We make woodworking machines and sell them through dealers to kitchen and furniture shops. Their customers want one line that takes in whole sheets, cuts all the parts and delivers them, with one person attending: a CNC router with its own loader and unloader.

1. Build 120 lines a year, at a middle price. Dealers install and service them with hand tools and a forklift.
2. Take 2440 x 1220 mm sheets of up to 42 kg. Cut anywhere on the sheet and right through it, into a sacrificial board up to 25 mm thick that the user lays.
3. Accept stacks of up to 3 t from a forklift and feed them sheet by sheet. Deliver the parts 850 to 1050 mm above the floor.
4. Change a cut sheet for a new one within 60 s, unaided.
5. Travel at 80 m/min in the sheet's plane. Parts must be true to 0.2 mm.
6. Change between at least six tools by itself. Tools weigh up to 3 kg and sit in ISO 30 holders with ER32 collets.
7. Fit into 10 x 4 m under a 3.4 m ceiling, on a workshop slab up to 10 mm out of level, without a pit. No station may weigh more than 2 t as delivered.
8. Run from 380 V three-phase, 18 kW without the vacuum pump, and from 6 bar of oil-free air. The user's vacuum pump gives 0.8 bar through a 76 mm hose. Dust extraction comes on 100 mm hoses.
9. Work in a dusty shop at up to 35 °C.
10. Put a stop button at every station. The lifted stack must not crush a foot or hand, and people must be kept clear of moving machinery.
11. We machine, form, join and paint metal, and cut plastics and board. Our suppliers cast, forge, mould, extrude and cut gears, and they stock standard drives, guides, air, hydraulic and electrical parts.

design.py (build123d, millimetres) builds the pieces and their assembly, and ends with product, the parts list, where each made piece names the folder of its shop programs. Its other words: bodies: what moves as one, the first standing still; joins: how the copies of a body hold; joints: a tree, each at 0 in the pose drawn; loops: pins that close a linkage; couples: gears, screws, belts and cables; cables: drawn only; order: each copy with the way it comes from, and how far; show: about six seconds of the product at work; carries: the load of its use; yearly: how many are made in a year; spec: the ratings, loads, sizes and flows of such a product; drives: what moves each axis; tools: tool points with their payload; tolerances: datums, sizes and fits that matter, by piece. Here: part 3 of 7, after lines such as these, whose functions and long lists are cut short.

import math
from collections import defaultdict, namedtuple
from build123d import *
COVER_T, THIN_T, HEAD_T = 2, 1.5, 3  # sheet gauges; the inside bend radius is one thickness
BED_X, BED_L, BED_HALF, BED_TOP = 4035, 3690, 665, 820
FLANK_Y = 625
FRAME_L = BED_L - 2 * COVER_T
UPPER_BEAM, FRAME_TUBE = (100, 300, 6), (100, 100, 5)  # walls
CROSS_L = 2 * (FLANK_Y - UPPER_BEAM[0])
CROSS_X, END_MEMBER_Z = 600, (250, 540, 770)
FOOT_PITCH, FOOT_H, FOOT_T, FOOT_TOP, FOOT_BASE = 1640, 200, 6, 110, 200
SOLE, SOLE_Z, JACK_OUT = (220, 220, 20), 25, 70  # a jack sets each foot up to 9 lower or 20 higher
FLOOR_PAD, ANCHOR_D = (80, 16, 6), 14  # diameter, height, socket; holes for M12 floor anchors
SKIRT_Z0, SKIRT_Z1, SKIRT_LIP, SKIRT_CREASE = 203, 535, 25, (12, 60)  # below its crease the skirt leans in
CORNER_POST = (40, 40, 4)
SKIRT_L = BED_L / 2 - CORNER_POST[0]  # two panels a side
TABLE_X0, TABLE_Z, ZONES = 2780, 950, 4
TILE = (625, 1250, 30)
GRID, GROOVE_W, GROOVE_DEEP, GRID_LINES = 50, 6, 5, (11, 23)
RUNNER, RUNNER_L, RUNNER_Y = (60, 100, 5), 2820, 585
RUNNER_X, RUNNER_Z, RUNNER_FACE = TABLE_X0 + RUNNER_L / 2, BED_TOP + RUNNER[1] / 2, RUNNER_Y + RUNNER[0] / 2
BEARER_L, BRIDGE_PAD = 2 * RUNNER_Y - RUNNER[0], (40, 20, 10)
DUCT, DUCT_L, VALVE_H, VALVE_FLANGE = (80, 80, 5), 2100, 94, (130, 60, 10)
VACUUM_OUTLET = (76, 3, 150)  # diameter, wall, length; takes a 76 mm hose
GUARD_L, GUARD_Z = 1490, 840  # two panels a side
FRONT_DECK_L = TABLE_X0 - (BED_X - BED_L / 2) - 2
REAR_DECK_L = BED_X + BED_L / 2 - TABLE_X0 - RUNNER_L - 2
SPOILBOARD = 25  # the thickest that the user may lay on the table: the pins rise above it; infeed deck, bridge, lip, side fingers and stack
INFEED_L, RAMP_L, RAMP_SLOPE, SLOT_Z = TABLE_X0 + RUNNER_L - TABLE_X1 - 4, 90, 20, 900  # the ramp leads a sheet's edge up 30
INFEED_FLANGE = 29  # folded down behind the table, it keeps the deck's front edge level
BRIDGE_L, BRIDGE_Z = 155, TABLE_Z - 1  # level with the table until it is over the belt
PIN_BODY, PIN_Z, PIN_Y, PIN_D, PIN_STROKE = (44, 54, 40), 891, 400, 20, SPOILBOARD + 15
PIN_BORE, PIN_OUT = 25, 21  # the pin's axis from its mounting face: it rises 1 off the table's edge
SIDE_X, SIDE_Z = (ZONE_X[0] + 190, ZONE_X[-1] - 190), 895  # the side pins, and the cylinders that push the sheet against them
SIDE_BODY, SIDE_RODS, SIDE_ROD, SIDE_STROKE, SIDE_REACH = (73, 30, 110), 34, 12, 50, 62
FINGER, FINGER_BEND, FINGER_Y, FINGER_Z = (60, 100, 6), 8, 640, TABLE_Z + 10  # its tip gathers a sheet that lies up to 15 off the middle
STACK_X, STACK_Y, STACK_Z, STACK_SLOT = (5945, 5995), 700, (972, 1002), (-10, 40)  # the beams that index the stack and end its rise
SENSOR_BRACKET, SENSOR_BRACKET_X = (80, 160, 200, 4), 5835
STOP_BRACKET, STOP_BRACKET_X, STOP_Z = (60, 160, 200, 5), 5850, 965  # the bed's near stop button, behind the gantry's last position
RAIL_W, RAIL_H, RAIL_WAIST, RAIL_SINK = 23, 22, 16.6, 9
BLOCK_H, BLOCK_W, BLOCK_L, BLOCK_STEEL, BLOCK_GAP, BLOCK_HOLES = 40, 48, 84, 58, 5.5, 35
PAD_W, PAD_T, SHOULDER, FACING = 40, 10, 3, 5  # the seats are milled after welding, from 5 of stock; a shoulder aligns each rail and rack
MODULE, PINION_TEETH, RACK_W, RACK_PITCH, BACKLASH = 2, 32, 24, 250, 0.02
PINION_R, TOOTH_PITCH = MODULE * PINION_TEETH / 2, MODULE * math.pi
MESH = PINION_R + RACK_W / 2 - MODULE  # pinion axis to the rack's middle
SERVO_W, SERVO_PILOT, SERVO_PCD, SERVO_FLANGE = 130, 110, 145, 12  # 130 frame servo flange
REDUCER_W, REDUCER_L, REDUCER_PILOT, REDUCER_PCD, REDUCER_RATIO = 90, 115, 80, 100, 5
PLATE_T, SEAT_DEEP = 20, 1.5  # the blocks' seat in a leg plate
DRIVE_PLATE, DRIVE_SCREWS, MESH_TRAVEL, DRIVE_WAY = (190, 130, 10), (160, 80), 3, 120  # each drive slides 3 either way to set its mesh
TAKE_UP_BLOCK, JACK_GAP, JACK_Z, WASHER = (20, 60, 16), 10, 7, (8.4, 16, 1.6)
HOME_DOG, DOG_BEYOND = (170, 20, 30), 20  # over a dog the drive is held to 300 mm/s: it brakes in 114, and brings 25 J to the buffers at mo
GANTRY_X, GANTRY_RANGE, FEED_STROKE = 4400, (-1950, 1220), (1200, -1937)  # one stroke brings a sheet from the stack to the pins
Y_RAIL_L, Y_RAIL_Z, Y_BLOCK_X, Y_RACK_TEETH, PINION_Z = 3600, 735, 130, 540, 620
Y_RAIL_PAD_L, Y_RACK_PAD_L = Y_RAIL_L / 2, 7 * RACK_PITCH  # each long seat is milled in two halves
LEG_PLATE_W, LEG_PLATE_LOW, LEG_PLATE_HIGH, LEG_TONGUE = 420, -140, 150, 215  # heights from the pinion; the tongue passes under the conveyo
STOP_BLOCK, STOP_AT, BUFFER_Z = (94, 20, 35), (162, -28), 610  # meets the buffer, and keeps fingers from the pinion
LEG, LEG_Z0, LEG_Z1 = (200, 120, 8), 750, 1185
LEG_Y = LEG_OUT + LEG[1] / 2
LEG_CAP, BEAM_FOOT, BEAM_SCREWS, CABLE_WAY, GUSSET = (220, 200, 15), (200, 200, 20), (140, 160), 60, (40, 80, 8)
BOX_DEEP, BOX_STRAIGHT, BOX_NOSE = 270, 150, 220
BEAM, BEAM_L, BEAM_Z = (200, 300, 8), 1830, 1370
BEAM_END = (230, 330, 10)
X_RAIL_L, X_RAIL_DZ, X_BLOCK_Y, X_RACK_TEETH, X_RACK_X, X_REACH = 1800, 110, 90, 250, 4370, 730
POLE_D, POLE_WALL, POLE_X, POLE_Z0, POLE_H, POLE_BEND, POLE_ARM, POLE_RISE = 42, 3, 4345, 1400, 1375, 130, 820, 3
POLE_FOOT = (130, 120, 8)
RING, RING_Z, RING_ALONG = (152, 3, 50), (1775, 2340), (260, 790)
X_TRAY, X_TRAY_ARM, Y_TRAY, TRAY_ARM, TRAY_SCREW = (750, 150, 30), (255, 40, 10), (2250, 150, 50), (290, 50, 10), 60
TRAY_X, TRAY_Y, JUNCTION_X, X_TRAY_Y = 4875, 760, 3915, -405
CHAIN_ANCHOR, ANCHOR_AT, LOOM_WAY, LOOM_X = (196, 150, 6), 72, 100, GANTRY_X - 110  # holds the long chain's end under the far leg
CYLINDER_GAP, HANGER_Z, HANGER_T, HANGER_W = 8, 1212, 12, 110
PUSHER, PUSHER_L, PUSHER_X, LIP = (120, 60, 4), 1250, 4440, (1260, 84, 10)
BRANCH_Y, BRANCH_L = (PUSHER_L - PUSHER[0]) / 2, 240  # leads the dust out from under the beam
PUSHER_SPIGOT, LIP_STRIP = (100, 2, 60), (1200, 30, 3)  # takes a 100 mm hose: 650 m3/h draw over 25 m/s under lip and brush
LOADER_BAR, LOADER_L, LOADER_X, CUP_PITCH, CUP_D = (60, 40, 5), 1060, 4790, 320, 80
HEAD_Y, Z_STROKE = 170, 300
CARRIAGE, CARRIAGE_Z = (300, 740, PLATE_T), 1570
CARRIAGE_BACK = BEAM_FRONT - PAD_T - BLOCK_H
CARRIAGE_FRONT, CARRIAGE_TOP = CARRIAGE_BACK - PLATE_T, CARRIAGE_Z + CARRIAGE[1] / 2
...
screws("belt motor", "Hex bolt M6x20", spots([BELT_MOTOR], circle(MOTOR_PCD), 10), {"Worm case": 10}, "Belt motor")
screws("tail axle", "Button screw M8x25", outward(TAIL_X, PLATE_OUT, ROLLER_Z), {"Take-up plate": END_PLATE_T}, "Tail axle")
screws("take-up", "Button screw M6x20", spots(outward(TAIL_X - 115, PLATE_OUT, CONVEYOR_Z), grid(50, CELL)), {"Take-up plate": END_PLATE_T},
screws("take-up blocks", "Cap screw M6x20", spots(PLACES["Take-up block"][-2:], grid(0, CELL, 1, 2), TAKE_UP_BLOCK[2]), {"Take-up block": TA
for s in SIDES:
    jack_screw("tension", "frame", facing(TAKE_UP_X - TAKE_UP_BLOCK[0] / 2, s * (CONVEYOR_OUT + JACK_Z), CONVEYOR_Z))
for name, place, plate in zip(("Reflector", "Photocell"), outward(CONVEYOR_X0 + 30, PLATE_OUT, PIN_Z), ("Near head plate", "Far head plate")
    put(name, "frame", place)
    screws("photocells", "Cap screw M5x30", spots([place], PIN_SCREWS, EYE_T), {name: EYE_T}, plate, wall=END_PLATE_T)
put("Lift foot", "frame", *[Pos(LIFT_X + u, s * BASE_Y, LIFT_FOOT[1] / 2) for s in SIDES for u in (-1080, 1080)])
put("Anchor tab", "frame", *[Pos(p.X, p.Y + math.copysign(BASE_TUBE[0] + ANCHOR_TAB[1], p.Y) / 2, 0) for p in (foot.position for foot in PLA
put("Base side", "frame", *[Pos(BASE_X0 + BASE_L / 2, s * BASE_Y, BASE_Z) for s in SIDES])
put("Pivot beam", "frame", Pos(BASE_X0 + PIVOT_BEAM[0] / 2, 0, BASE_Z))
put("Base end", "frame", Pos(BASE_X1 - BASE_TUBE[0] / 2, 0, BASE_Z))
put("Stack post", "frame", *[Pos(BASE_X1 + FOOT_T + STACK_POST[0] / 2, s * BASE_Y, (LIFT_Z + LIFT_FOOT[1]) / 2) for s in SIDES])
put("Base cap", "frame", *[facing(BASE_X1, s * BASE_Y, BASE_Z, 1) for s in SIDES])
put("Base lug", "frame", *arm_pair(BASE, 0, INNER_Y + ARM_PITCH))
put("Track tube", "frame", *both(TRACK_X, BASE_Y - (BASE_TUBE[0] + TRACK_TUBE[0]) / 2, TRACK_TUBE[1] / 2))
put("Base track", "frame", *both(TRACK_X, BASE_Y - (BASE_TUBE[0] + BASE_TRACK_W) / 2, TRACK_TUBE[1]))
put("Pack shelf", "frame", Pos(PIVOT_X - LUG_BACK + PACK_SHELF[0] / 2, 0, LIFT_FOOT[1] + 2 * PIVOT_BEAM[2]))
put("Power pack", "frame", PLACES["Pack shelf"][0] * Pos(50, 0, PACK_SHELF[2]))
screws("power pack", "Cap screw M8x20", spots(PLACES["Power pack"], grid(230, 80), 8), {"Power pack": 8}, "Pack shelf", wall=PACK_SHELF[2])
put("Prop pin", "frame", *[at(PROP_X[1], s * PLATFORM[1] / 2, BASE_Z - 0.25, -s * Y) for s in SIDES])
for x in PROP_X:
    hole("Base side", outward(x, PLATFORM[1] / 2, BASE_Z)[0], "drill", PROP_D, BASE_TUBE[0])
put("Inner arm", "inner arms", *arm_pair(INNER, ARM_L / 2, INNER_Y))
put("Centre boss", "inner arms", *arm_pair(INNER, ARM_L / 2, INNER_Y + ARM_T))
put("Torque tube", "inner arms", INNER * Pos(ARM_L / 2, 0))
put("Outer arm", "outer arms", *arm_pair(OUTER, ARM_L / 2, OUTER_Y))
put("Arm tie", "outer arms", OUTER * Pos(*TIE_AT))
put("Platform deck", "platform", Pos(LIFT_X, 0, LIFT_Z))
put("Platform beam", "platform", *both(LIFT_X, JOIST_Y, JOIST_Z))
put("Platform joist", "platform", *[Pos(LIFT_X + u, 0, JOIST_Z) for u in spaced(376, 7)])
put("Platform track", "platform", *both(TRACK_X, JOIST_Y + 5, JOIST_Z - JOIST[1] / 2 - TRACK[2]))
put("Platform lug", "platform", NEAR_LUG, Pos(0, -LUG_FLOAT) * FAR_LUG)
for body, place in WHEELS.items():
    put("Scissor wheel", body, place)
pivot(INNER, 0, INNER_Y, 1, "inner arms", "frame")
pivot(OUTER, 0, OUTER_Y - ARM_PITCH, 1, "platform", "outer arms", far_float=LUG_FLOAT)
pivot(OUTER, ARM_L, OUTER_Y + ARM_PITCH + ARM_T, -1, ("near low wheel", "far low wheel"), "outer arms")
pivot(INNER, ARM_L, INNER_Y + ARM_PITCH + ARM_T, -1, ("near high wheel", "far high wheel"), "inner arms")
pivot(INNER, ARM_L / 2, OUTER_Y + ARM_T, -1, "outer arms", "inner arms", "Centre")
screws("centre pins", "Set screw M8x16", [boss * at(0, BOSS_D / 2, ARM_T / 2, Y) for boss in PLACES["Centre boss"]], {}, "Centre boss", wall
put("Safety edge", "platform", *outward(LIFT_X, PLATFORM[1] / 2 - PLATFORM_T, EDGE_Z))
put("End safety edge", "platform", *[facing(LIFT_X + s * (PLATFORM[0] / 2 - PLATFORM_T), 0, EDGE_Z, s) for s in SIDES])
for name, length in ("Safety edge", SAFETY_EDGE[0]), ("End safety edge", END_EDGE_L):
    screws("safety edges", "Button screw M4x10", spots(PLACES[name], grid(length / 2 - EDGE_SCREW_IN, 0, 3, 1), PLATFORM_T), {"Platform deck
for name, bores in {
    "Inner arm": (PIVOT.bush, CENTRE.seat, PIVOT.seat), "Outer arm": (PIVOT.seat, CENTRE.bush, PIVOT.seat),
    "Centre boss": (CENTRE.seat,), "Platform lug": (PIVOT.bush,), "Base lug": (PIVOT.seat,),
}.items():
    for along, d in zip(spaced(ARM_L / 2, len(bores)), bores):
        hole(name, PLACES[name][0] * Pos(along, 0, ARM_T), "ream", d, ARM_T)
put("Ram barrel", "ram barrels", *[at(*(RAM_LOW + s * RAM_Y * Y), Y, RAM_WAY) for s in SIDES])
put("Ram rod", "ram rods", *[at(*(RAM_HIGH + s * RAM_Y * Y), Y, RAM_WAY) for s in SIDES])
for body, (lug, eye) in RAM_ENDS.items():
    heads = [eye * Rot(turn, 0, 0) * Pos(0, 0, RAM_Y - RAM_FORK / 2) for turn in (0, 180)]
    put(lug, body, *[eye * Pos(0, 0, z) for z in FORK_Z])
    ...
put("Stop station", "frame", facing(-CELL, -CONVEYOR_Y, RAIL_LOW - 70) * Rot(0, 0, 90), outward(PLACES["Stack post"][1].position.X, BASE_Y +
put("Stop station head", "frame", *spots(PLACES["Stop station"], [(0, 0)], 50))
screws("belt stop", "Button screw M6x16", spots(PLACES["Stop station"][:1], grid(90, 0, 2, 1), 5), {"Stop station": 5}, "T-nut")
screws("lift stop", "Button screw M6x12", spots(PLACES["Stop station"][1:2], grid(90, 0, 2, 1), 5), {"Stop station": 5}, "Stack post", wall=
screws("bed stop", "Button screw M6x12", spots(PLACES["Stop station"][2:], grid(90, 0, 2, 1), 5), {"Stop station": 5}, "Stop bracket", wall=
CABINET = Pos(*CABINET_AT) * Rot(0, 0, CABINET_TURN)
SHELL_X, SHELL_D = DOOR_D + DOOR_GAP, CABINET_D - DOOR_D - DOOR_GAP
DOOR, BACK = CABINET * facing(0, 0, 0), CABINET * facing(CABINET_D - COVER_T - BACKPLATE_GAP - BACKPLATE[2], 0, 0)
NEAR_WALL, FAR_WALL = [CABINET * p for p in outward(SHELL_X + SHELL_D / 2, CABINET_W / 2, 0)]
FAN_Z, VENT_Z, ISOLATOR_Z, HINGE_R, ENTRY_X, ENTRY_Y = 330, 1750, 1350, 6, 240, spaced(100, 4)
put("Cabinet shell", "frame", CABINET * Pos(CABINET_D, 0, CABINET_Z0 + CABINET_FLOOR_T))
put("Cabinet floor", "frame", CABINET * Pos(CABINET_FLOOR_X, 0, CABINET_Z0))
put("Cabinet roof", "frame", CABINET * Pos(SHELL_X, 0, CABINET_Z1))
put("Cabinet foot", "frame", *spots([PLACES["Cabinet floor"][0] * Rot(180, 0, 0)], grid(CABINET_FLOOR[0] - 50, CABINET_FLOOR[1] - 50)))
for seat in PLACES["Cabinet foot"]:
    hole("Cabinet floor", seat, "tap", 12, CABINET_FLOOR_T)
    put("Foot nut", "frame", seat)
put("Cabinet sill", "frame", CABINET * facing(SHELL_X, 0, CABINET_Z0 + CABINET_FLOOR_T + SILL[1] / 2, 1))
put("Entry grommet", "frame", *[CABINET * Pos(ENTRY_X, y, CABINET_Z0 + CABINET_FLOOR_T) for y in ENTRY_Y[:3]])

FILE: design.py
put("Mains gland", "frame", CABINET * at(ENTRY_X, ENTRY_Y[3], CABINET_Z0, -Z))
hole("Cabinet floor", PLACES["Mains gland"][0], "tap", GLAND_D, CABINET_FLOOR_T, pitch=GLAND_PITCH)
put("Tie bar", "frame", CABINET * facing(ENTRY_X + 45, 0, 185))
put("Backplate bar", "frame", *[BACK * Pos(s * 270, BACKPLATE_Z, -BACKPLATE[2] - BACKPLATE_GAP) * Rot(0, 0, 90) for s in SIDES])
put("Backplate", "frame", BACK * Pos(0, BACKPLATE_Z, -BACKPLATE[2]))
screws("backplate", "Button screw M6x12", spots(PLACES["Backplate"], grid(540, 800, 2, 3), BACKPLATE[2]), {"Backplate": BACKPLATE[2]}, "Backplate bar", wall=BACKPLATE_GAP)
UNITS = {  # case (wide, high, deep) and places on the backplate
    "Controller": ((260, 160, 70), [(-110, 1740)]),
    "Servo drive": ((70, 180, 180), [(u, 1400) for u in spaced(100, 5)]),
    "Inverter": ((200, 320, 190), [(-140, 950)]),
    "Power supply": ((85, 125, 130), [(60, 1020)]),
    "Safety relay": ((45, 100, 115), [(170, 1020)]),
    "Contactor": ((55, 85, 95), [(u, 560) for u in (40, 120, 200)] + [(40, 400)]),
    "Line filter": ((70, 180, 85), [(-80, 520)]),
    "Breaker": ((75, 130, 70), [(-200, 520)]),
    "Branch breaker": ((54, 90, 70), [(u, 760) for u in (40, 120, 200)]),
    "Earth terminal": ((120, 70, 45), [(-140, 320)]),
}
for name, (case, points) in UNITS.items():
    put(name, "frame", *spots([BACK], points))
    screws("units", "Button screw M4x10", spots(PLACES[name], grid(0, case[1] + 20, 1, 2), 4), {name: 4}, "Backplate", wall=BACKPLATE[2])
put("Relay board", "frame", BACK * Pos(150, 1740, BOARD_GAP))
put("Standoff", "frame", *spots(PLACES["Relay board"], grid(*BOARD_HOLES), -BOARD_GAP))
for seat in PLACES["Standoff"]:
    hole("Backplate", seat, "tap", 3, BACKPLATE[2])
screws("board", "Cap screw M3x6", spots(PLACES["Relay board"], grid(*BOARD_HOLES), BOARD[2]), {"Relay board": BOARD[2]}, "Standoff")
put("Filter fan", "frame", FAR_WALL * Pos(0, FAN_Z))
put("Outlet filter", "frame", FAR_WALL * Pos(0, VENT_Z))
put("Isolator", "frame", FAR_WALL * Pos(0, ISOLATOR_Z))
for name, reach in ("Filter fan", GRILLE_SCREWS / 2), ("Outlet filter", GRILLE_SCREWS / 2), ("Isolator", 36):
    screws("wall units", "Button screw M4x12", spots(PLACES[name], [(-reach, -reach), (reach, reach)], 6), {name: 6}, "Cabinet shell", wall=COVER_T)
put("Handwheel", "frame", NEAR_WALL * Pos(-130, 1770))
hole("Cabinet shell", PLACES["Handwheel"][0], "drill", 12, COVER_T)
screws("handwheel", "Button screw M4x10", spots([PLACES["Handwheel"][0] * Rot(0, 180, 0)], grid(0, 160, 1, 2), COVER_T), {"Cabinet shell": COVER_T}, "Handwheel")
put("Door", "door", DOOR * Pos(0, (DOOR_Z0 + DOOR_Z1) / 2))
put("Door seal", "door", PLACES["Door"][0] * at(0, 0, -DOOR_D, -Z))
for name, place in zip(("Near door side", "Far door side"), upright_pair(0, CABINET_W / 2 - COVER_T, (DOOR_Z0 + DOOR_Z1) / 2, COVER_T)):
    put(name, "door", CABINET * place)
CAM_Z = -SHELL_X - COVER_T  # behind the shell's rim
for body, point in LOCKS.items():
    put("Lock barrel", "door", DOOR * Pos(*point))
    put("Lock spindle", body, DOOR * Pos(*point))
    put("Lock cam", body, DOOR * Pos(*point))
    screws("cam", "Button screw M4x10", [DOOR * at(*point, CAM_Z - 4, -Z)], {"Lock cam": 2}, "Lock spindle")
screws("door", "Button screw M4x10", spots(PLACES["Lock barrel"], grid(0, 44, 1, 2), 4), {"Lock barrel": 4}, "Door", wall=COVER_T)
put("Keyboard box", "door", DOOR * Pos(0, KEYBOARD_Z, KEYBOARD_BOX[2]))
put("Kick panel", "door", DOOR * Pos(0, KICK_Z))
put("Screen", "door", DOOR * Pos(0, SCREEN_Z))
BUTTONS = {
    "Green button": [(35 + u, BUTTON_Z + BUTTON_PITCH / 2) for u in spaced(BUTTON_PITCH, 3)[:2]],
    "Red button": [(35 + u, BUTTON_Z - BUTTON_PITCH / 2) for u in spaced(BUTTON_PITCH, 3)] + [(35 + BUTTON_PITCH, BUTTON_Z + BUTTON_PITCH / 2)],
    "Key switch": [(-125, BUTTON_Z)],
    "Stop button": [(-230, BUTTON_Z + 60)],
}
for name, points in BUTTONS.items():
    put(name, "door", *spots([DOOR], points))
    put("Contact block", "door", *spots([DOOR], points, -COVER_T))
screws("door", "Button screw M4x12", spots(PLACES["Screen"], grid(SCREEN[0] - 16, SCREEN[1] - 16), 6), {"Screen": 6}, "Door", wall=COVER_T)
screws("door", "Button screw M4x10", spots(PLACES["Kick panel"], grid(KICK_PANEL[0] - 30, KICK_PANEL[1] - 30), THIN_T), {"Kick panel": THIN_T}, "Door", wall=COVER_T)
HINGES = [CABINET * outward(DOOR_D + DOOR_GAP / 2, CABINET_W / 2, z)[1] for z in (300, 1050, 1800)]
put("Hinge leaf", "frame", *HINGES)
put("Hinge pin leaf", "door", *HINGES)
screws("hinges", "Button screw M4x12", spots(HINGES, [(-22, -24), (-22, 24)], HINGE_R), {"Hinge leaf": HINGE_R}, "Cabinet shell", wall=COVER_T)
screws("hinges", "Button screw M4x12", spots(HINGES, [(22, -24), (22, 24)], HINGE_R), {"Hinge pin leaf": HINGE_R}, "Far door side", wall=COVER_T)

# Earth points, on bare metal
for piece, wall, body, place in (
    ("Cabinet floor", CABINET_FLOOR_T, "frame", CABINET * at(420, 200, CABINET_Z0 + CABINET_FLOOR_T, Z, -X)),
    ("Far door side", COVER_T, "door", CABINET * at(50, CABINET_W / 2 - COVER_T, 1600, -Y)),
    ("Cross member", FRAME_TUBE[2], "frame", at(BED_X - FRAME_TUBE[0] / 2, 300, END_MEMBER_Z[0], -X, -Z)),
    ("Pivot beam", PIVOT_BEAM[2], "frame", at(BASE_X0, 260, BASE_Z, -X, -Z)),
    ("Far head plate", END_PLATE_T, "frame", at(-145, PLATE_OUT, CONVEYOR_Z, Y, -Z)),
    ("Y chain tray", HEAD_T, "frame", at(JUNCTION_X + 225, TRAY_Y + 50, FOOT_H + HEAD_T, Z, -X)),
):
    put("Earth tag", body, place)
    put("Toothed washer", body, place * Pos(0, 0, TAG_T))
    screws(piece + " earth", "Button screw M5x10", [place * Pos(0, 0, TAG_T + LOCK_WASHER[2])], {"Toothed washer": LOCK_WASHER[2], "Earth tag": TAG_T}, piece, wall=wall)


# ---------------------------------------------------------------- Features that many pieces share

CUT, LOW = Mode.SUBTRACT, (Align.CENTER, Align.CENTER, Align.MIN)
ACROSS = {"X": Plane.YZ, "Y": Plane.XZ, "Z": Plane.XY}


def block(x0, x1, y0, y1, z0, z1, mode=Mode.ADD):
    with Locations(((x0 + x1) / 2, (y0 + y1) / 2, (z0 + z1) / 2)):
        Box(abs(x1 - x0), abs(y1 - y0), abs(z1 - z0), mode=mode)


def slab(length, width, z0, z1, mode=Mode.ADD):
    block(-length / 2, length / 2, -width / 2, width / 2, z0, z1, mode)


def rod(d, start, end, mode=Mode.ADD, on=(0, 0, 0), way=Z):
    """A cylinder on the line through a point, from start to end along it."""
    with Locations(Plane(Vector(on) + way * start, z_dir=way)):
        Cylinder(d / 2, end - start, align=LOW, mode=mode)


def outline(points, radius=0):
    """A closed outline, with rounded corners if a radius is given."""
    if sum(a[0] * b[1] - a[1] * b[0] for a, b in zip(points, points[1:] + points[:1])) < 0:
        points = points[::-1]
    with BuildSketch() as sketch:
        Polygon(*points, align=None)
        if radius:
            fillet(sketch.vertices(), radius)
    return sketch.sketch


def strip(path, t, radii=None):
    """The section of a bent sheet: the path is one face, and the metal lies to its left."""
    path = [Vector(p) for p in path]
    ways = [(b - a).normalized() for a, b in zip(path, path[1:])]
    lefts = [Z.cross(w) for w in ways]
    other = [p + (a + b) * t / (1 + a.dot(b)) for p, a, b in zip(path, lefts[:1] + lefts, lefts + lefts[-1:])]
    with BuildSketch() as sketch:
        Polygon(*[(p.X, p.Y) for p in path + other[::-1]], align=None)
        for k, r in enumerate(radii or [t] * (len(path) - 2), 1):
            inner, outer = (other[k], path[k]) if ways[k - 1].cross(ways[k]).Z > 0 else (path[k], other[k])
            fillet(sketch.vertices().sort_by_distance(inner)[0], r)
            fillet(sketch.vertices().sort_by_distance(outer)[0], r + t)
    return sketch.sketch


def fold(path, t, length, axis, radii=None):
    """A bent sheet, centred along its axis."""
    extrude(ACROSS[axis].offset(-length / 2) * strip(path, t, radii), amount=length)


def pan(length, width, depth, t):
    """A sheet with its face on z = 0 and four flanges folded down; the corners are relieved and close to 0.5."""
    for axis, span, run, ear in ("Y", length / 2, width, width), ("X", width / 2, length, length - 2 * t - 1):
        fold([(span, -depth), (span, 0), (-span, 0), (-span, -depth)], t, run - 4 * t, axis)
        for s in SIDES:
            wall, along = (s * span, s * (span - t)), (-ear / 2, ear / 2)
            block(*(wall + along if axis == "Y" else along + wall), -depth, -3 * t)


def spin(profile):
    """A turned shape from its (radius, z) corners."""
    revolve(Plane.XZ * outline(profile), Axis.Z)


def core_depth(bore):
    return bore.depth + 2 * bore.pitch


def drill(name):
    """Cuts the holes that the layout gives this piece."""
    cutters = []
    for bore in HOLES[name]:
        mouth = Plane(bore.at, z_dir=bore.along)
        cutters.append(Solid.make_cylinder(bore.d / 2, bore.depth + (0 if bore.kind in ("sink", "blind") else 0.5), mouth))
        if bore.kind == "blind":
            r = round(bore.d - bore.pitch + 0.01, 1) / 2
            cutters += [Solid.make_cylinder(r, core_depth(bore), mouth), Solid.make_cone(r, 0, 0.6 * r, mouth.offset(core_depth(bore)))]
        if bore.kind == "ream":
            cutters += [Solid.make_cone(bore.d / 2 + LEAD_IN, bore.d / 2 - LEAD_IN, 2 * LEAD_IN, end) for end in (mouth, -mouth.offset(bore.depth))]
    if cutters:
        add(cutters, mode=CUT)


def slots(name, screw, way, start, end):
    """Draws a piece's clearance holes for one size of screw out into slots, from start to end along a direction."""
    for bore in [bore for bore in HOLES[name] if bore.d == METRIC[screw].clear]:
        with BuildSketch(Plane(Vector(bore.at) + way * (start + end) / 2, x_dir=way, z_dir=bore.along)) as slot:
            SlotCenterToCenter(end - start, bore.d)
        extrude(slot.sketch, amount=bore.depth, mode=CUT)


def plate(name, size, radius=0, openings=()):
    """A rectangular plate on z = 0, with round openings (x, y, diameter)."""
    with BuildPart() as piece:
        with BuildSketch():
            RectangleRounded(*size[:2], radius) if radius else Rectangle(*size[:2])
            for x, y, d in openings:
                with Locations((x, y)):
                    Circle(d / 2, mode=CUT)
        extrude(amount=size[2])
        drill(name)
    return piece.part


def box_tube(name, section, length, axis):
    wide, high, wall = section
    with BuildPart() as piece:
        with BuildSketch(ACROSS[axis].offset(-length / 2)):
            RectangleRounded(wide, high, 2 * wall)
            RectangleRounded(wide - 2 * wall, high - 2 * wall, wall, mode=CUT)
        extrude(amount=length)
        drill(name)
    return piece.part


def round_tube(name, size):
    d, wall, length = size
    with BuildPart() as piece:
        rod(d, 0, length)
        rod(d - 2 * wall, 0, length, CUT)
        drill(name)
    return piece.part


def turned(name, profile):
    with BuildPart() as piece:
        spin(profile)
        drill(name)
    return piece.part


def slot_section(cells):
    """Slot 8 profile, 40 wide and one or two cells high."""
    face = CELL / 2
    half = [(SLOT_W / 2, face), (SLOT_W / 2, face - SLOT_LIP), (10, face - SLOT_LIP), (10, 13), (4.5, face - SLOT_DEEP)]
    groove = outline(half + [(-u, v) for u, v in half[::-1]])
    quarter = [(17.5, 7.5), (9.5, 7.5), (7, HOLLOW / 2)]
    top = quarter + [(-u, v) for u, v in quarter[::-1]]
    with BuildSketch() as sketch:
        RectangleRounded(CELL, CELL * cells, 2)
        for v in spaced(CELL, cells):
            with Locations((0, v)):
                Circle(CORE_D / 2, mode=CUT)
                for turn in [90, 270] + [0] * (v >= 0) + [180] * (v <= 0):
                    add(groove, rotation=turn, mode=CUT)
        with GridLocations(CELL - 10, CELL * cells - 10, 2, 2):
            Rectangle(5, 5, mode=CUT)
        if cells == 2:
            add(outline(top + [(-u, -v) for u, v in top]), mode=CUT)
    return sketch.sketch


def slot_profile(name, cells, length, axis="X"):
    across = Plane.YZ if axis == "X" else Plane.XY.rotated((0, 0, 90))
    with BuildPart() as piece:
        extrude(across.offset(-length / 2) * slot_section(cells), amount=length)
        drill(name)
    return piece.part


# ---------------------------------------------------------------- Bed


def make_foot_sole():
    return plate("Foot sole", SOLE, 12)


SADDLE_H = FOOT_H - SOLE_Z - SOLE[2] - FOOT_T
SADDLE = [(-FOOT_BASE / 2, 0), (-FOOT_TOP / 2, SADDLE_H), (FOOT_TOP / 2, SADDLE_H), (FOOT_BASE / 2, 0)]


def make_foot_saddle():
    with BuildPart() as piece:
        fold(SADDLE, FOOT_T, SOLE[1] - 40, "Y", [8, 8])
    return piece.part


def make_foot_web():
    with BuildPart() as piece:
        extrude(outline(SADDLE, 10), amount=FOOT_T)
    return piece.part


def make_lower_beam():
    return box_tube("Lower beam", FRAME_TUBE, FRAME_L, "X")


def make_bed_post():
    return box_tube("Bed post", (FRAME_TUBE[0], 70, FRAME_TUBE[2]), POST_L, "Z")


def make_upper_beam():
    return box_tube("Upper beam", UPPER_BEAM, FRAME_L, "X")


def make_end_member():
    return box_tube("End member", FRAME_TUBE, CROSS_L, "Y")


def make_cross_member():
    return box_tube("Cross member", FRAME_TUBE, CROSS_L, "Y")


def make_vacuum_duct():
    return box_tube("Vacuum duct", DUCT, DUCT_L, "X")


def tube_cap(name, section, t=HEAD_T):
    return plate(name, (section[0] - 2, section[1] - 2, t), 2 * section[2] - 1)


def make_duct_cap():
    return tube_cap("Duct cap", DUCT)


def make_vacuum_outlet():
    return round_tube("Vacuum outlet", VACUUM_OUTLET)


def make_table_runner():
    return box_tube("Table runner", RUNNER, RUNNER_L, "X")


def make_front_bearer():
    return box_tube("Front bearer", FRAME_TUBE, BEARER_L, "Y")


def make_rear_bearer():
    return box_tube("Rear bearer", FRAME_TUBE, BEARER_L, "Y")


def make_bearer():
    return box_tube("Bearer", FRAME_TUBE, BEARER_L, "Y")


def make_plenum():
    return box_tube("Plenum", RUNNER, BEARER_L, "Y")


def make_bridge_pad():
    return plate("Bridge pad", BRIDGE_PAD)


RAIL_EDGE, RACK_EDGE = -RAIL_W / 2, RACK_W / 2  # a rail lies on its shoulder, and a rack has its back to it


def pad(name, length, edge):
    with BuildPart() as piece:
        slab(length, PAD_W, 0, PAD_T)
        block(-length / 2, length / 2, edge, math.copysign(PAD_W / 2, edge), PAD_T, PAD_T + SHOULDER)
        drill(name)
    return piece.part


def make_y_rail_pad():
    return pad("Y rail pad", Y_RAIL_PAD_L, RAIL_EDGE)


def make_y_rack_pad():
    return pad("Y rack pad", Y_RACK_PAD_L, RACK_EDGE)


def make_table_tile():
    """One vacuum zone: a grid of grooves round two ports."""
    reach = [GRID * (n - 1) + GROOVE_W for n in GRID_LINES]
    with BuildPart() as piece:
        slab(*TILE[:2], 0, TILE[2])
        with BuildSketch(Plane.XY.offset(TILE[2])):
            RectangleRounded(*reach, GROOVE_W / 2)
            with GridLocations(GRID, GRID, GRID_LINES[0] - 1, GRID_LINES[1] - 1):
                Rectangle(GRID - GROOVE_W, GRID - GROOVE_W, mode=CUT)
        extrude(amount=-GROOVE_DEEP, mode=CUT)
        drill("Table tile")
    return piece.part


def make_side_skirt():
    out, low = FLANK_Y - BED_HALF + COVER_T, SKIRT_Z0 - SKIRT_Z1 + COVER_T
    with BuildPart() as piece:
        fold([(out + SKIRT_CREASE[0] + SKIRT_LIP, low), (out + SKIRT_CREASE[0], low), (out, low + SKIRT_CREASE[1]), (out, -COVER_T), (0, -COVER_T), (0, SKIRT_LIP)], COVER_T, SKIRT_L - 1, "X")
        drill("Side skirt")
    return piece.part


def make_end_skirt():
    half, back = BED_HALF - COVER_T, COVER_T - CORNER_POST[0]
    with BuildPart() as piece:
        fold([(-half, back), (-half, 0), (half, 0), (half, back)], COVER_T, SKIRT_Z1 - SKIRT_Z0, "Y", [4, 4])
        drill("End skirt")
    return piece.part


def make_end_panel():
    return plate("End panel", (2 * FLANK_Y - 1, BED_TOP - SKIRT_Z1 - 1, COVER_T), 2)


def make_front_corner_post():
    return box_tube("Front corner post", CORNER_POST, BED_TOP - SKIRT_Z1 - 1, "Z")


def make_rail_guard():
    out = RUNNER_FACE - BED_HALF - 2
    with BuildPart() as piece:
        fold([(out, -40), (out, -20), (0, 0), (0, 23)], THIN_T, GUARD_L - 1, "X")
        drill("Rail guard")
    return piece.part


def make_front_deck():
    return plate("Front deck", (FRONT_DECK_L, 2 * FLANK_Y - 1, COVER_T), 2)


def make_rear_deck():
    return plate("Rear deck", (REAR_DECK_L, 2 * FLANK_Y - 1, COVER_T), 2)


SLOT_LOW = SLOT_Z - SPOILBOARD - 9  # the lower edge of a slotted flange


def make_infeed_deck():
    low, front, crest = SLOT_LOW - TABLE_Z, -INFEED_L / 2, Vector(INFEED_L / 2 + 4, 0)
    with BuildPart() as piece:
        fold([(-RUNNER_FACE, low), (-RUNNER_FACE, -COVER_T), (RUNNER_FACE, -COVER_T), (RUNNER_FACE, low)], COVER_T, INFEED_L, "X")
        block(front, front + 2 * COVER_T, -RUNNER_FACE - COVER_T, RUNNER_FACE + COVER_T, low, 0, CUT)  # the side flanges end short of the front bend
        fold([crest + X.rotate(Axis.Z, -RAMP_SLOPE) * RAMP_L, crest, (front, 0), (front, -INFEED_FLANGE)], COVER_T, 2 * RUNNER_FACE - 4 * COVER_T, "Y")
        with BuildSketch():  # chips fall through these slots
            with GridLocations(1, 290, 1, 4):
                SlotOverall(170, 70, rotation=90)
        extrude(amount=-COVER_T, mode=CUT)
        slots("Infeed deck", 5, Z, -SPOILBOARD, 0)
    return piece.part


def make_bridge_strip():
    """Keeps parts in front of the pusher's lip until they drop on the belt."""
    low = SLOT_LOW - BRIDGE_Z
    with BuildPart() as piece:
        fold([(0, low), (0, 0), (-BRIDGE_L, 0)], HEAD_T, TILE[1], "Y")
        for s in SIDES:
            block(-12, 0, s * PIN_Y - PIN_BODY[0] / 2 - 2, s * PIN_Y + PIN_BODY[0] / 2 + 2, low, 0, CUT)
            rod(PIN_D + 4, -HEAD_T, 0, CUT, (BRIDGE_PAD[2] - PIN_OUT, s * PIN_Y, 0))
        slots("Bridge strip", 5, Z, -SPOILBOARD, 0)
    return piece.part


def make_side_finger():
    (wide, high, t), top = FINGER, FINGER_Z - SIDE_Z
    with BuildPart() as piece:
        fold([(top, FINGER_Y - RUNNER_FACE - SIDE_REACH), (top, t), (top - high, t)], t, wide, "X", [FINGER_BEND])
        slots("Side finger", 6, Y, -SPOILBOARD, 0)
    return piece.part


def make_sensor_bracket():
    """Holds the stack sensors beside the sheet's way."""
    wide, foot, high, t = SENSOR_BRACKET
    with BuildPart() as piece:
        fold([(-foot, 0), (t, 0), (t, high)], t, wide, "X")
        block(0, STACK_X[1] + 35 - SENSOR_BRACKET_X, 0, t, 70, high)
        drill("Sensor bracket")
        slots("Sensor bracket", 5, Z, *STACK_SLOT)
    return piece.part


def make_stop_bracket():
    """Holds the bed's near stop button."""
    wide, foot, high, t = STOP_BRACKET
    with BuildPart() as piece:
        fold([(-foot, 0), (t, 0), (t, high)], t, wide, "X")
        drill("Stop bracket")
    return piece.part


def make_tray_arm():
    return plate("Tray arm", TRAY_ARM)


def chain_tray(name, size):
    length, width, height = size
    with BuildPart() as piece:
        fold([(-width / 2, height), (-width / 2, 0), (width / 2, 0), (width / 2, height)], HEAD_T, length, "X")
        drill(name)
    return piece.part


def make_y_chain_tray():
    return chain_tray("Y chain tray", Y_TRAY)


def make_home_dog():
    return plate("Home dog", HOME_DOG)


# ---------------------------------------------------------------- Gantry


BLOCK_SEAT = (Y_RAIL_Z - PINION_Z - BLOCK_W / 2 - 2, Y_RAIL_Z - PINION_Z + BLOCK_W / 2)  # its upper shoulder lies on the blocks


def make_leg_plate():
    half = [(LEG_PLATE_W / 2, LEG_PLATE_LOW), (LEG_PLATE_W / 2, LEG_PLATE_HIGH), (LEG[0] / 2 - 10, LEG_PLATE_HIGH), (LEG[0] / 2 - 10, LEG_TONGUE)]
    with BuildPart() as piece:
        extrude(outline(half + [(-u, v) for u, v in half[::-1]], 10), amount=PLATE_T)
        rod(DRIVE_WAY, 0, PLATE_T, CUT)
        block(-LEG_PLATE_W / 2, LEG_PLATE_W / 2, *BLOCK_SEAT, 0, SEAT_DEEP, CUT)
        drill("Leg plate")
    return piece.part


def make_stop_block():
    return plate("Stop block", STOP_BLOCK)


def make_drive_plate():
    with BuildPart() as piece:
        with BuildSketch():
            RectangleRounded(*DRIVE_PLATE[:2], 8)
            Circle(REDUCER_PILOT / 2 + 0.15, mode=CUT)
        extrude(amount=DRIVE_PLATE[2])
        drill("Drive plate")
        slots("Drive plate", 8, Y, -MESH_TRAVEL, MESH_TRAVEL)
    return piece.part


def make_leg_gusset():
    wide, high, t = GUSSET
    with BuildPart() as piece:
        extrude(outline([(0, 0), (wide, 0), (wide, t), (t, high), (0, high)]), amount=t)
    return piece.part


def make_chain_anchor():
    return plate("Chain anchor", CHAIN_ANCHOR, 3)


def make_near_leg():
    return box_tube("Near leg", LEG, LEG_Z1 - LEG_Z0, "Z")


def make_far_leg():
    return box_tube("Far leg", LEG, LEG_Z1 - LEG_Z0, "Z")


def make_leg_cap():
    return plate("Leg cap", LEG_CAP, 8, [(0, 0, CABLE_WAY + 20)])


def make_beam_foot():
    return plate("Beam foot", BEAM_FOOT, 8, [(0, 0, CABLE_WAY + 20)])


def make_beam():
    return box_tube("Beam", BEAM, BEAM_L, "Y")


def make_beam_diaphragm():
    return plate("Beam diaphragm", (BEAM[0] - 2 * BEAM[2] - 0.4, BEAM[1] - 2 * BEAM[2] - 0.4, FOOT_T), 16, [(0, 0, 130)])


def beam_end(name):
    x, z, ear = BEAM_END[0] / 2, BEAM_END[1] / 2, CARRIAGE_FRONT - 12 - GANTRY_X
    with BuildPart() as piece:
        extrude(outline([(x, -z), (x, z), (-x - 20, z), (-x - 20, 60), (ear, 25), (ear, -25), (-x - 20, -60), (-x - 20, -z)], 8), amount=BEAM_END[2])
        drill(name)
    return piece.part


def make_near_beam_end():
    return beam_end("Near beam end")


def make_far_beam_end():
    return beam_end("Far beam end")

def make_motor_box():
    half, deep = LEG_PLATE_W / 2 + COVER_T, BOX_DEEP - COVER_T
    with BuildPart() as piece:
        fold([(-BOX_H / 2, deep), (BOX_H / 2, deep), (BOX_H / 2, -PLATE_T)], COVER_T, 2 * half, "X")
        for s in SIDES:
            corner = [(s * half, BOX_STRAIGHT), (s * half, BOX_DEEP), (s * BOX_NOSE / 2, BOX_DEEP), (s * BOX_NOSE / 2, BOX_DEEP - 6)]
            extrude(Plane.XZ * outline(corner), amount=BOX_H, both=True, mode=CUT)
        block(-LEG[0] / 2 - 1, LEG[0] / 2 + 1, 0, BOX_H, -PLATE_T, LEG[1] + 1, CUT)
        drill("Motor box")
    return piece.part


def make_motor_box_floor():
    half = [(LEG_PLATE_W / 2 + COVER_T, -PLATE_T), (LEG_PLATE_W / 2 + COVER_T, BOX_STRAIGHT), (BOX_NOSE / 2, BOX_DEEP - 6), (BOX_NOSE / 2, BOX_DEEP)]
    with BuildPart() as piece:
        with BuildSketch():
            add(outline(half + [(-u, v) for u, v in half[::-1]]))
            with Locations((ANCHOR_AT, -PLATE_T)):
                RectangleRounded(CHAIN_ANCHOR[0] + 2, 2 * CHAIN_ANCHOR[1] + 2, 3, mode=CUT)  # slides past the chain's anchor; a vent on the near side
        extrude(amount=COVER_T)
        drill("Motor box floor")
    return piece.part


def make_motor_box_end():
    with BuildPart() as piece:
        fold([((BOX_NOSE - LEG_PLATE_W) / 2 - 4, BOX_DEEP - 4.5), (0, BOX_STRAIGHT - 1), (0, -PLATE_T)], COVER_T, BOX_H - 2, "Y")
        drill("Motor box end")
    return piece.part


def make_x_rail_pad():
    return pad("X rail pad", X_RAIL_L, RAIL_EDGE)


def make_x_rack_pad():
    return pad("X rack pad", round(X_RACK_TEETH * TOOTH_PITCH) + 9, RACK_EDGE)


def make_x_tray_arm():
    return plate("X tray arm", X_TRAY_ARM)


def make_x_chain_tray():
    return chain_tray("X chain tray", X_TRAY)


def make_chain_bracket():
    length, width, height = CHAIN_BRACKET
    with BuildPart() as piece:
        fold([(0, height), (0, 0), (width, 0)], HEAD_T, length, "Y")
        drill("Chain bracket")
    return piece.part


def make_pole_foot():
    return plate("Pole foot", POLE_FOOT, 8)


def make_hose_pole():
    rise = math.radians(POLE_RISE)
    with BuildPart() as piece:
        with BuildLine() as path:
            FilletPolyline((0, 0, 0), (0, 0, POLE_H), (0, -POLE_ARM * math.cos(rise), POLE_H + POLE_ARM * math.sin(rise)), radius=POLE_BEND)
        with BuildSketch():
            Circle(POLE_D / 2)
            Circle(POLE_D / 2 - POLE_WALL, mode=CUT)
        sweep(path=path.wire())
    return piece.part


def make_hose_ring():
    return round_tube("Hose ring", RING)


def hanger(name, reach):
    """A flat bar from a cylinder's end plate to the tube that it carries."""
    with BuildPart() as piece:
        block(-math.copysign(30, reach), reach + math.copysign(30, reach), -HANGER_W / 2, HANGER_W / 2, 0, HANGER_T)
        drill(name)
    return piece.part


def make_pusher_hanger():
    return hanger("Pusher hanger", PUSHER_X - CYLINDER_X)


def make_loader_hanger():
    return hanger("Loader hanger", LOADER_X - CYLINDER_X)


def make_pusher_tube():
    with BuildPart() as piece:
        add(box_tube("Pusher tube", PUSHER, PUSHER_L, "Y"))
        split(bisect_by=Plane((0, BRANCH_Y, 0), z_dir=-X - Y))  # mitred to its branch
    return piece.part


def make_pusher_branch():
    with BuildPart() as piece:
        add(box_tube("Pusher branch", PUSHER, 2 * BRANCH_L, "X"))
        split(bisect_by=Plane((0, 0, 0), z_dir=X + Y))
    return piece.part


def make_pusher_cap():
    return tube_cap("Pusher cap", PUSHER)


def make_pusher_spigot():
    return round_tube("Pusher spigot", PUSHER_SPIGOT)


def make_pusher_lip():
    """Its slots let it be set up by the spoilboard's thickness."""
    with BuildPart() as piece:
        with BuildSketch():
            Rectangle(*LIP[:2])
            with Locations(*[(bore.at[0], bore.at[1] - SPOILBOARD / 2) for bore in HOLES["Pusher lip"]]):
                SlotCenterToCenter(SPOILBOARD, LIP[2], rotation=90, mode=CUT)
        extrude(amount=LIP[2])
    return piece.part


def make_lip_strip():
    return plate("Lip strip", LIP_STRIP)


def make_loader_bar():
    return box_tube("Loader bar", LOADER_BAR, LOADER_L, "Y")


def make_loader_cap():
    return tube_cap("Loader cap", LOADER_BAR)


def make_carousel_foot():
    return plate("Carousel foot", CAROUSEL_FOOT, 8)


def make_carousel_arm():
    x, y = LEG_FRONT - CAROUSEL_FOOT[2] - SPINDLE_X, LEG_Y - CAROUSEL_Y
    with BuildPart() as piece:
        extrude(outline([(x, y - 35), (x, y + 35), (40, 55), (-55, 55), (-55, -55), (x - 65, y - 35)], 5), amount=CAROUSEL_ARM_T)
        rod(40.5, 0, CAROUSEL_ARM_T, CUT)
        drill("Carousel arm")
    return piece.part


HUB_PROFILE = [(GEARMOTOR_SHAFT / 2, 0), (HUB_D / 2 - 1, 0), (HUB_D / 2, 1), (HUB_D / 2, HUB_L - 12), (HUB_FLANGE / 2, HUB_L - 12), (HUB_FLANGE / 2, HUB_L), (HUB_PILOT / 2, HUB_L), (HUB_PILOT / 2, HUB_L + 6), (HUB_PILOT / 2 - 1, HUB_L + 7), (GEARMOTOR_SHAFT / 2, HUB_L + 7)]


def make_carousel_hub():
    return turned("Carousel hub", HUB_PROFILE)


def make_carousel_disc():
    with BuildPart() as piece:
        rod(DISC_D, 0, DISC_T)
        rod(HUB_PILOT + 0.3, 0, DISC_T, CUT)
        drill("Carousel disc")
    return piece.part


FORK_BEVEL = (FORK[2] - FORK_LAND) / 2


def fork_mouth(grow=0):
    """The corners of the wedge that leads a holder into its seat; its sides lean 30 degrees."""
    jaw = math.sqrt(FORK_SEAT**2 - FORK_MOUTH**2) / 2
    half = [(u, FORK_MOUTH / 2 + (u - jaw) * FLANK + grow * math.hypot(1, FLANK)) for u in (0, FORK_TIP + 14)]
    return [(u, -v) for u, v in half] + half[::-1]


def fork_blank():
    with BuildPart() as piece:
        with BuildSketch():
            with Locations((FORK_TIP - FORK[0] / 2, 0)):
                RectangleRounded(*FORK[:2], 4)
            Circle(FORK_SEAT / 2, mode=CUT)
            with Locations(*[(-FORK_SLIT[0] / 2, v) for v in spaced(FORK_SEAT - FORK_SLIT[1], 2)]):
                SlotCenterToCenter(*FORK_SLIT, mode=CUT)
            add(outline(fork_mouth()), mode=CUT)
        extrude(amount=FORK[2])
    return piece.part


def make_tool_fork():
    """Snaps into the V groove of an ISO30 holder."""
    with BuildPart() as piece:
        add(fork_blank())
        for face in Plane.XY, -Plane.XY.offset(FORK[2]):
            with Locations(face):
                Cone(FORK_SEAT / 2 + FORK_BEVEL / FLANK, FORK_SEAT / 2, FORK_BEVEL, align=LOW, mode=CUT)
            loft([face * outline(fork_mouth(FORK_BEVEL / FLANK)), face.offset(FORK_BEVEL) * outline(fork_mouth())], ruled=True, mode=CUT)
        drill("Tool fork")
    return piece.part


# ---------------------------------------------------------------- Head

SHELF_BORE = (X_RACK_X + MESH - CARRIAGE_BACK - SHELF[0] / 2, 0, DRIVE_WAY)
MOTOR_BORE, NUT_BORE = (0, 0, SERVO_PILOT + 0.1), (0, 0, NUT_D + 0.5)


def make_carriage_plate():
    return plate("Carriage plate", (CARRIAGE[1], CARRIAGE[0], PLATE_T))


def make_shelf():
    return plate("Shelf", SHELF, openings=[SHELF_BORE])


def make_z_riser():
    return plate("Z riser", (Z_RAIL_L, *RISER))


def make_motor_plate():
    return plate("Motor plate", MOTOR_PLATE, openings=[MOTOR_BORE])


def make_slide_plate():
    return plate("Slide plate", (SLIDE[1], SLIDE[0], PLATE_T))


def make_nut_housing():
    with BuildPart() as piece:
        block(SLIDE_BACK - SCREW_X, SLIDE_BACK - SCREW_X + NUT_HOUSING[0], -NUT_HOUSING[1] / 2, NUT_HOUSING[1] / 2, 0, NUT_HOUSING[2])
        rod(NUT_BORE[2], 0, NUT_HOUSING[2], CUT)
        drill("Nut housing")
    return piece.part


def make_balance_arm():
    return plate("Balance arm", BALANCE_ARM)


def make_hood():
    with BuildPart() as piece:
        pan(*HOOD, COVER_T)
        rod(NOSE_D + 4, -COVER_T, 0, CUT, (SPINDLE_X - HOOD_X, HEAD_Y - HOOD_Y, 0))
        rod(INNER_DUCT[0] - 5, -COVER_T, 0, CUT, (DUST_X - HOOD_X, DUST_Y - HOOD_Y, 0))
        drill("Hood")
    return piece.part


def make_inner_duct():
    return round_tube("Inner duct", INNER_DUCT)


def cheek(name):
    neck, back, shoulder, top = TOWER_BACK - CARRIAGE_FRONT, HUMP_BACK - CARRIAGE_FRONT, HUMP_TOP - SHELF_Z, CHEEK_TOP - SHELF_Z
    with BuildPart() as piece:
        with BuildSketch() as side:
            Polygon((0, 0), (back, 0), (back, shoulder), (neck, shoulder), (neck, top), (0, top), align=None)
            fillet(side.vertices().sort_by_distance((back, shoulder, 0))[0], HUMP_R)
            if name == "Far cheek":
                with Locations(HATCH_AT):
                    RectangleRounded(HATCH[0] - 2 * HATCH_LAP, HATCH[1] - 2 * HATCH_LAP, 15, mode=CUT)
            else:
                with Locations((170, 55), (390, 60)):  # ports for the grease gun
                    Circle(19, mode=CUT)
            with Locations((560, 60)):  # shows the oil level
                SlotOverall(180, 14, mode=CUT)
        extrude(amount=HEAD_T)
        drill(name)
    return piece.part


def make_cheek():
    return cheek("Cheek")


def make_far_cheek():
    return cheek("Far cheek")


def make_hatch():
    return plate("Hatch", HATCH, 8)


def make_hump():
    back, shoulder = HUMP_BACK - TOWER_BACK, HUMP_TOP - SHELF_Z
    with BuildPart() as piece:
        fold([(back, 0), (back, shoulder), (0, shoulder), (0, CHEEK_TOP - SHELF_Z)], COVER_T, CARRIAGE[0], "Y", [HUMP_R - COVER_T, COVER_T])
        rod(FILLER_D, 0, shoulder, CUT, (OIL_X - TOWER_BACK, 0, 0))
    return piece.part


def make_tower_side():
    front, high = CARRIAGE_BACK - TOWER_BACK, TOWER_Z1 - TOWER_Z0
    with BuildPart() as piece:
        extrude(outline([(0, 0), (0, high), (front - 160, high), (front - 160, high - 20), (front, high - 150), (front, 0)]), amount=HEAD_T)
        drill("Tower side")
    return piece.part


def make_tower_back():
    with BuildPart() as piece:
        with BuildSketch():
            Rectangle(TOWER_W, TOWER_Z1 - TOWER_Z0, align=(Align.CENTER, Align.MIN))
        extrude(amount=HEAD_T)
        drill("Tower back")
    return piece.part


def make_cap_floor():
    return plate("Cap floor", (CAP_L, TOWER_W, HEAD_T), 2, [(DUST_X - CAP_X, DUST_Y - HEAD_Y, INNER_DUCT[0]), (BALANCE_X - CAP_X, BALANCE_Y - HEAD_Y, BALANCE_D + 1)])


def make_cap():
    with BuildPart() as piece:
        pan(CAP_L, TOWER_W, CAP_H, HEAD_T)
        rod(DUST_OUTLET[0] - 6, -HEAD_T, 0, CUT, (OUTLET_X - CAP_X, OUTLET_Y - HEAD_Y, 0))
        rod(BALANCE_D + 1, -HEAD_T, 0, CUT, (BALANCE_X - CAP_X, BALANCE_Y - HEAD_Y, 0))
        drill("Cap")
    return piece.part


def make_baffle():
    """One wall of the dust's channel from the duct to the outlet."""
    mouth = CHANNEL.length / 2
    half = [(mouth - 110, CHANNEL_W / 2), (mouth - 45, CHANNEL_END), (mouth + CHANNEL_END, CHANNEL_END), (mouth + CHANNEL_END, 0.25)]
    with BuildPart() as piece:
        extrude(strip([(-u, v) for u, v in half[::-1]] + half, THIN_T), amount=CAP_H - HEAD_T - 0.5)
    return piece.part


def make_duct_collar():
    return round_tube("Duct collar", DUCT_COLLAR)


def make_outer_duct():
    return round_tube("Outer duct", OUTER_DUCT)


def make_dust_outlet():
    d, wall, length = DUST_OUTLET
    with BuildPart() as piece:
        rod(d, -d, length)
        rod(d - 2 * wall, -d, length, CUT)
        split(bisect_by=Plane.XY.rotated((0, -OUTLET_LEAN, 0)))
    return piece.part


# ---------------------------------------------------------------- Conveyor


def make_conveyor_rail():
    return slot_profile("Conveyor rail", 2, CONVEYOR_X1 - CONVEYOR_X0)

def make_wide_leg():
    return slot_profile("Wide leg", 2, CONVEYOR_LEG_L, "Z")


def make_middle_leg():
    return slot_profile("Middle leg", 1, CONVEYOR_LEG_L, "Z")


def make_rear_leg():
    return slot_profile("Rear leg", 1, CONVEYOR_LEG_L, "Z")


def make_front_tie():
    return slot_profile("Front tie", 2, FRONT_TIE_L)


def make_rear_tie():
    return slot_profile("Rear tie", 2, REAR_TIE_L)


def make_cross_tie():
    return slot_profile("Cross tie", 2, 2 * CONVEYOR_IN)


def make_deck_bar():
    return slot_profile("Deck bar", 1, 2 * CONVEYOR_IN)


def make_deck_pan():
    with BuildPart() as piece:
        pan(*DECK_PAN, COVER_T)
        drill("Deck pan")
    return piece.part


def make_belt_guide():
    wide, high, t = GUIDE
    with BuildPart() as piece:
        extrude(Plane.YZ * outline([(0, 0), (wide, 0), (wide, t), (t, t), (t, high), (0, high)]), amount=GUIDE_L / 2, both=True)
        drill("Belt guide")
    return piece.part


def head_plate(name):
    low, top = RAIL_LOW - ROLLER_Z, RAIL_TOP - ROLLER_Z
    with BuildPart() as piece:
        extrude(outline([(-85, -115), (75, -115), (110, low), (270, low), (270, top), (62, top), (50, 48), (-70, 48), (-85, 20)], 6), amount=END_PLATE_T)
        rod(JOURNAL_COLLAR_D + 4, 0, END_PLATE_T, CUT)
        drill(name)
    return piece.part


def make_near_head_plate():
    return head_plate("Near head plate")


def make_far_head_plate():
    return head_plate("Far head plate")


CROWN_PROFILE = [(ROLLER[0] / 2 - CROWN, 0), (ROLLER[0] / 2, CROWN_L), (ROLLER[0] / 2, ROLLER[2] - CROWN_L), (ROLLER[0] / 2 - CROWN, ROLLER[2])]


def make_roller_tube():
    return turned("Roller tube", CROWN_PROFILE + [(ROLLER_BORE / 2, ROLLER[2]), (ROLLER_BORE / 2, 0)])


def ring_profile(bore, d, length):
    outside = [(d / 2 - 1, 0), (d / 2, 1), (d / 2, length - 1), (d / 2 - 1, length)]
    return outside + [(bore / 2 + LEAD_IN, length), (bore / 2, length - LEAD_IN), (bore / 2, LEAD_IN), (bore / 2 + LEAD_IN, 0)]


def journal_profile(length):
    neck, collar, seat, shoulder = (PLUG_BORE - 0.05) / 2, JOURNAL_COLLAR_D / 2, (DRIVE_SHAFT_D - 0.02) / 2, PLATE_OUT + 2 - ROLLER_END
    return [(0, -PLUG_L), (neck - 1, -PLUG_L), (neck, 1 - PLUG_L), (neck, JOURNAL_NECK_L), (collar, JOURNAL_NECK_L), (collar, shoulder),
            (seat, shoulder), (seat, length - 1), (seat - 1, length), (0, length)]


ROLLER_BORE = ROLLER[0] - 2 * ROLLER[1]
PLUG_PROFILE = ring_profile(PLUG_BORE, ROLLER_BORE - 0.2, PLUG_L)
CUP_SEAT, CUP_BORE, CUP_SHOULDER = TAIL_BEARING[1] - 0.02, 40, PLUG_L - TAIL_BEARING[2]  # 47 N7 for the 6204
CUP_PROFILE = ring_profile(CUP_SEAT, ROLLER_BORE - 0.2, PLUG_L)[:6] + [(CUP_SEAT / 2, CUP_SHOULDER), (CUP_BORE / 2, CUP_SHOULDER)] + ring_profile(CUP_BORE, ROLLER_BORE, PLUG_L)[6:]


def make_roller_plug():
    return turned("Roller plug", PLUG_PROFILE)


def make_drive_journal():
    with BuildPart() as piece:
        spin(journal_profile(DRIVE_JOURNAL_L))
        with BuildSketch(Plane((0, DRIVE_SHAFT_D / 2 - KEY_DEEP, KEY_AT), x_dir=Z, z_dir=Y)):
            SlotOverall(*KEY[:2])
        extrude(amount=KEY[2], mode=CUT)
    return piece.part


def make_idle_journal():
    return turned("Idle journal", journal_profile(IDLE_JOURNAL_L))


def make_bearing_cup():
    return turned("Bearing cup", CUP_PROFILE)


AXLE_L, AXLE_STUB_L, AXLE_SEAT = 2 * CONVEYOR_OUT, CONVEYOR_OUT - ROLLER_END + TAIL_BEARING[2] + SEAL_GAP, AXLE_D - 0.02  # 20 g6 for the 6204
AXLE_STUB = [(AXLE_SEAT / 2 - LEAD_IN, 0), (AXLE_SEAT / 2, LEAD_IN), (AXLE_SEAT / 2, AXLE_STUB_L), (AXLE_BODY_D / 2, AXLE_STUB_L)]
AXLE_ENDS = AXLE_STUB, [(r, AXLE_L - z) for r, z in AXLE_STUB[::-1]]


def make_tail_axle():
    return turned("Tail axle", [(0, 0), *AXLE_ENDS[0], *AXLE_ENDS[1], (0, AXLE_L)])


AXLE_SLEEVE, TORQUE_POST = (26, 2.5, CONVEYOR_OUT - ROLLER_END - SLEEVE_FLOAT), (25, 7, WORM_Y - PLATE_OUT - TORQUE_EYE)


def make_axle_sleeve():
    return round_tube("Axle sleeve", AXLE_SLEEVE)


def make_torque_post():
    return round_tube("Torque post", TORQUE_POST)


def make_take_up_plate():
    return plate("Take-up plate", (*TAKE_UP, END_PLATE_T), 6)


def make_take_up_block():
    return plate("Take-up block", TAKE_UP_BLOCK)


HOPPER_WALL = [(0, 0), (0, -HOPPER_RIM), (CONVEYOR_OUT - SPOUT_W / 2, -HOPPER_THROAT), (CONVEYOR_OUT - SPOUT_W / 2, -HOPPER_H)]


def make_hopper_face():
    half = [(u - CONVEYOR_OUT, v) for u, v in HOPPER_WALL]
    with BuildPart() as piece:
        extrude(outline(half + [(-u, v) for u, v in half[::-1]]), amount=THIN_T)
    return piece.part


def make_hopper_side():
    with BuildPart() as piece:
        fold(HOPPER_WALL, THIN_T, HOPPER_DEEP, "X")
        drill("Hopper side")
    return piece.part


# ---------------------------------------------------------------- Lift


def make_lift_foot():
    return box_tube("Lift foot", LIFT_FOOT, BASE_TUBE[0], "Y")


def make_anchor_tab():
    return plate("Anchor tab", ANCHOR_TAB, 3, [(0, 0, ANCHOR_D)])


def make_base_side():
    return box_tube("Base side", BASE_TUBE, BASE_L, "X")
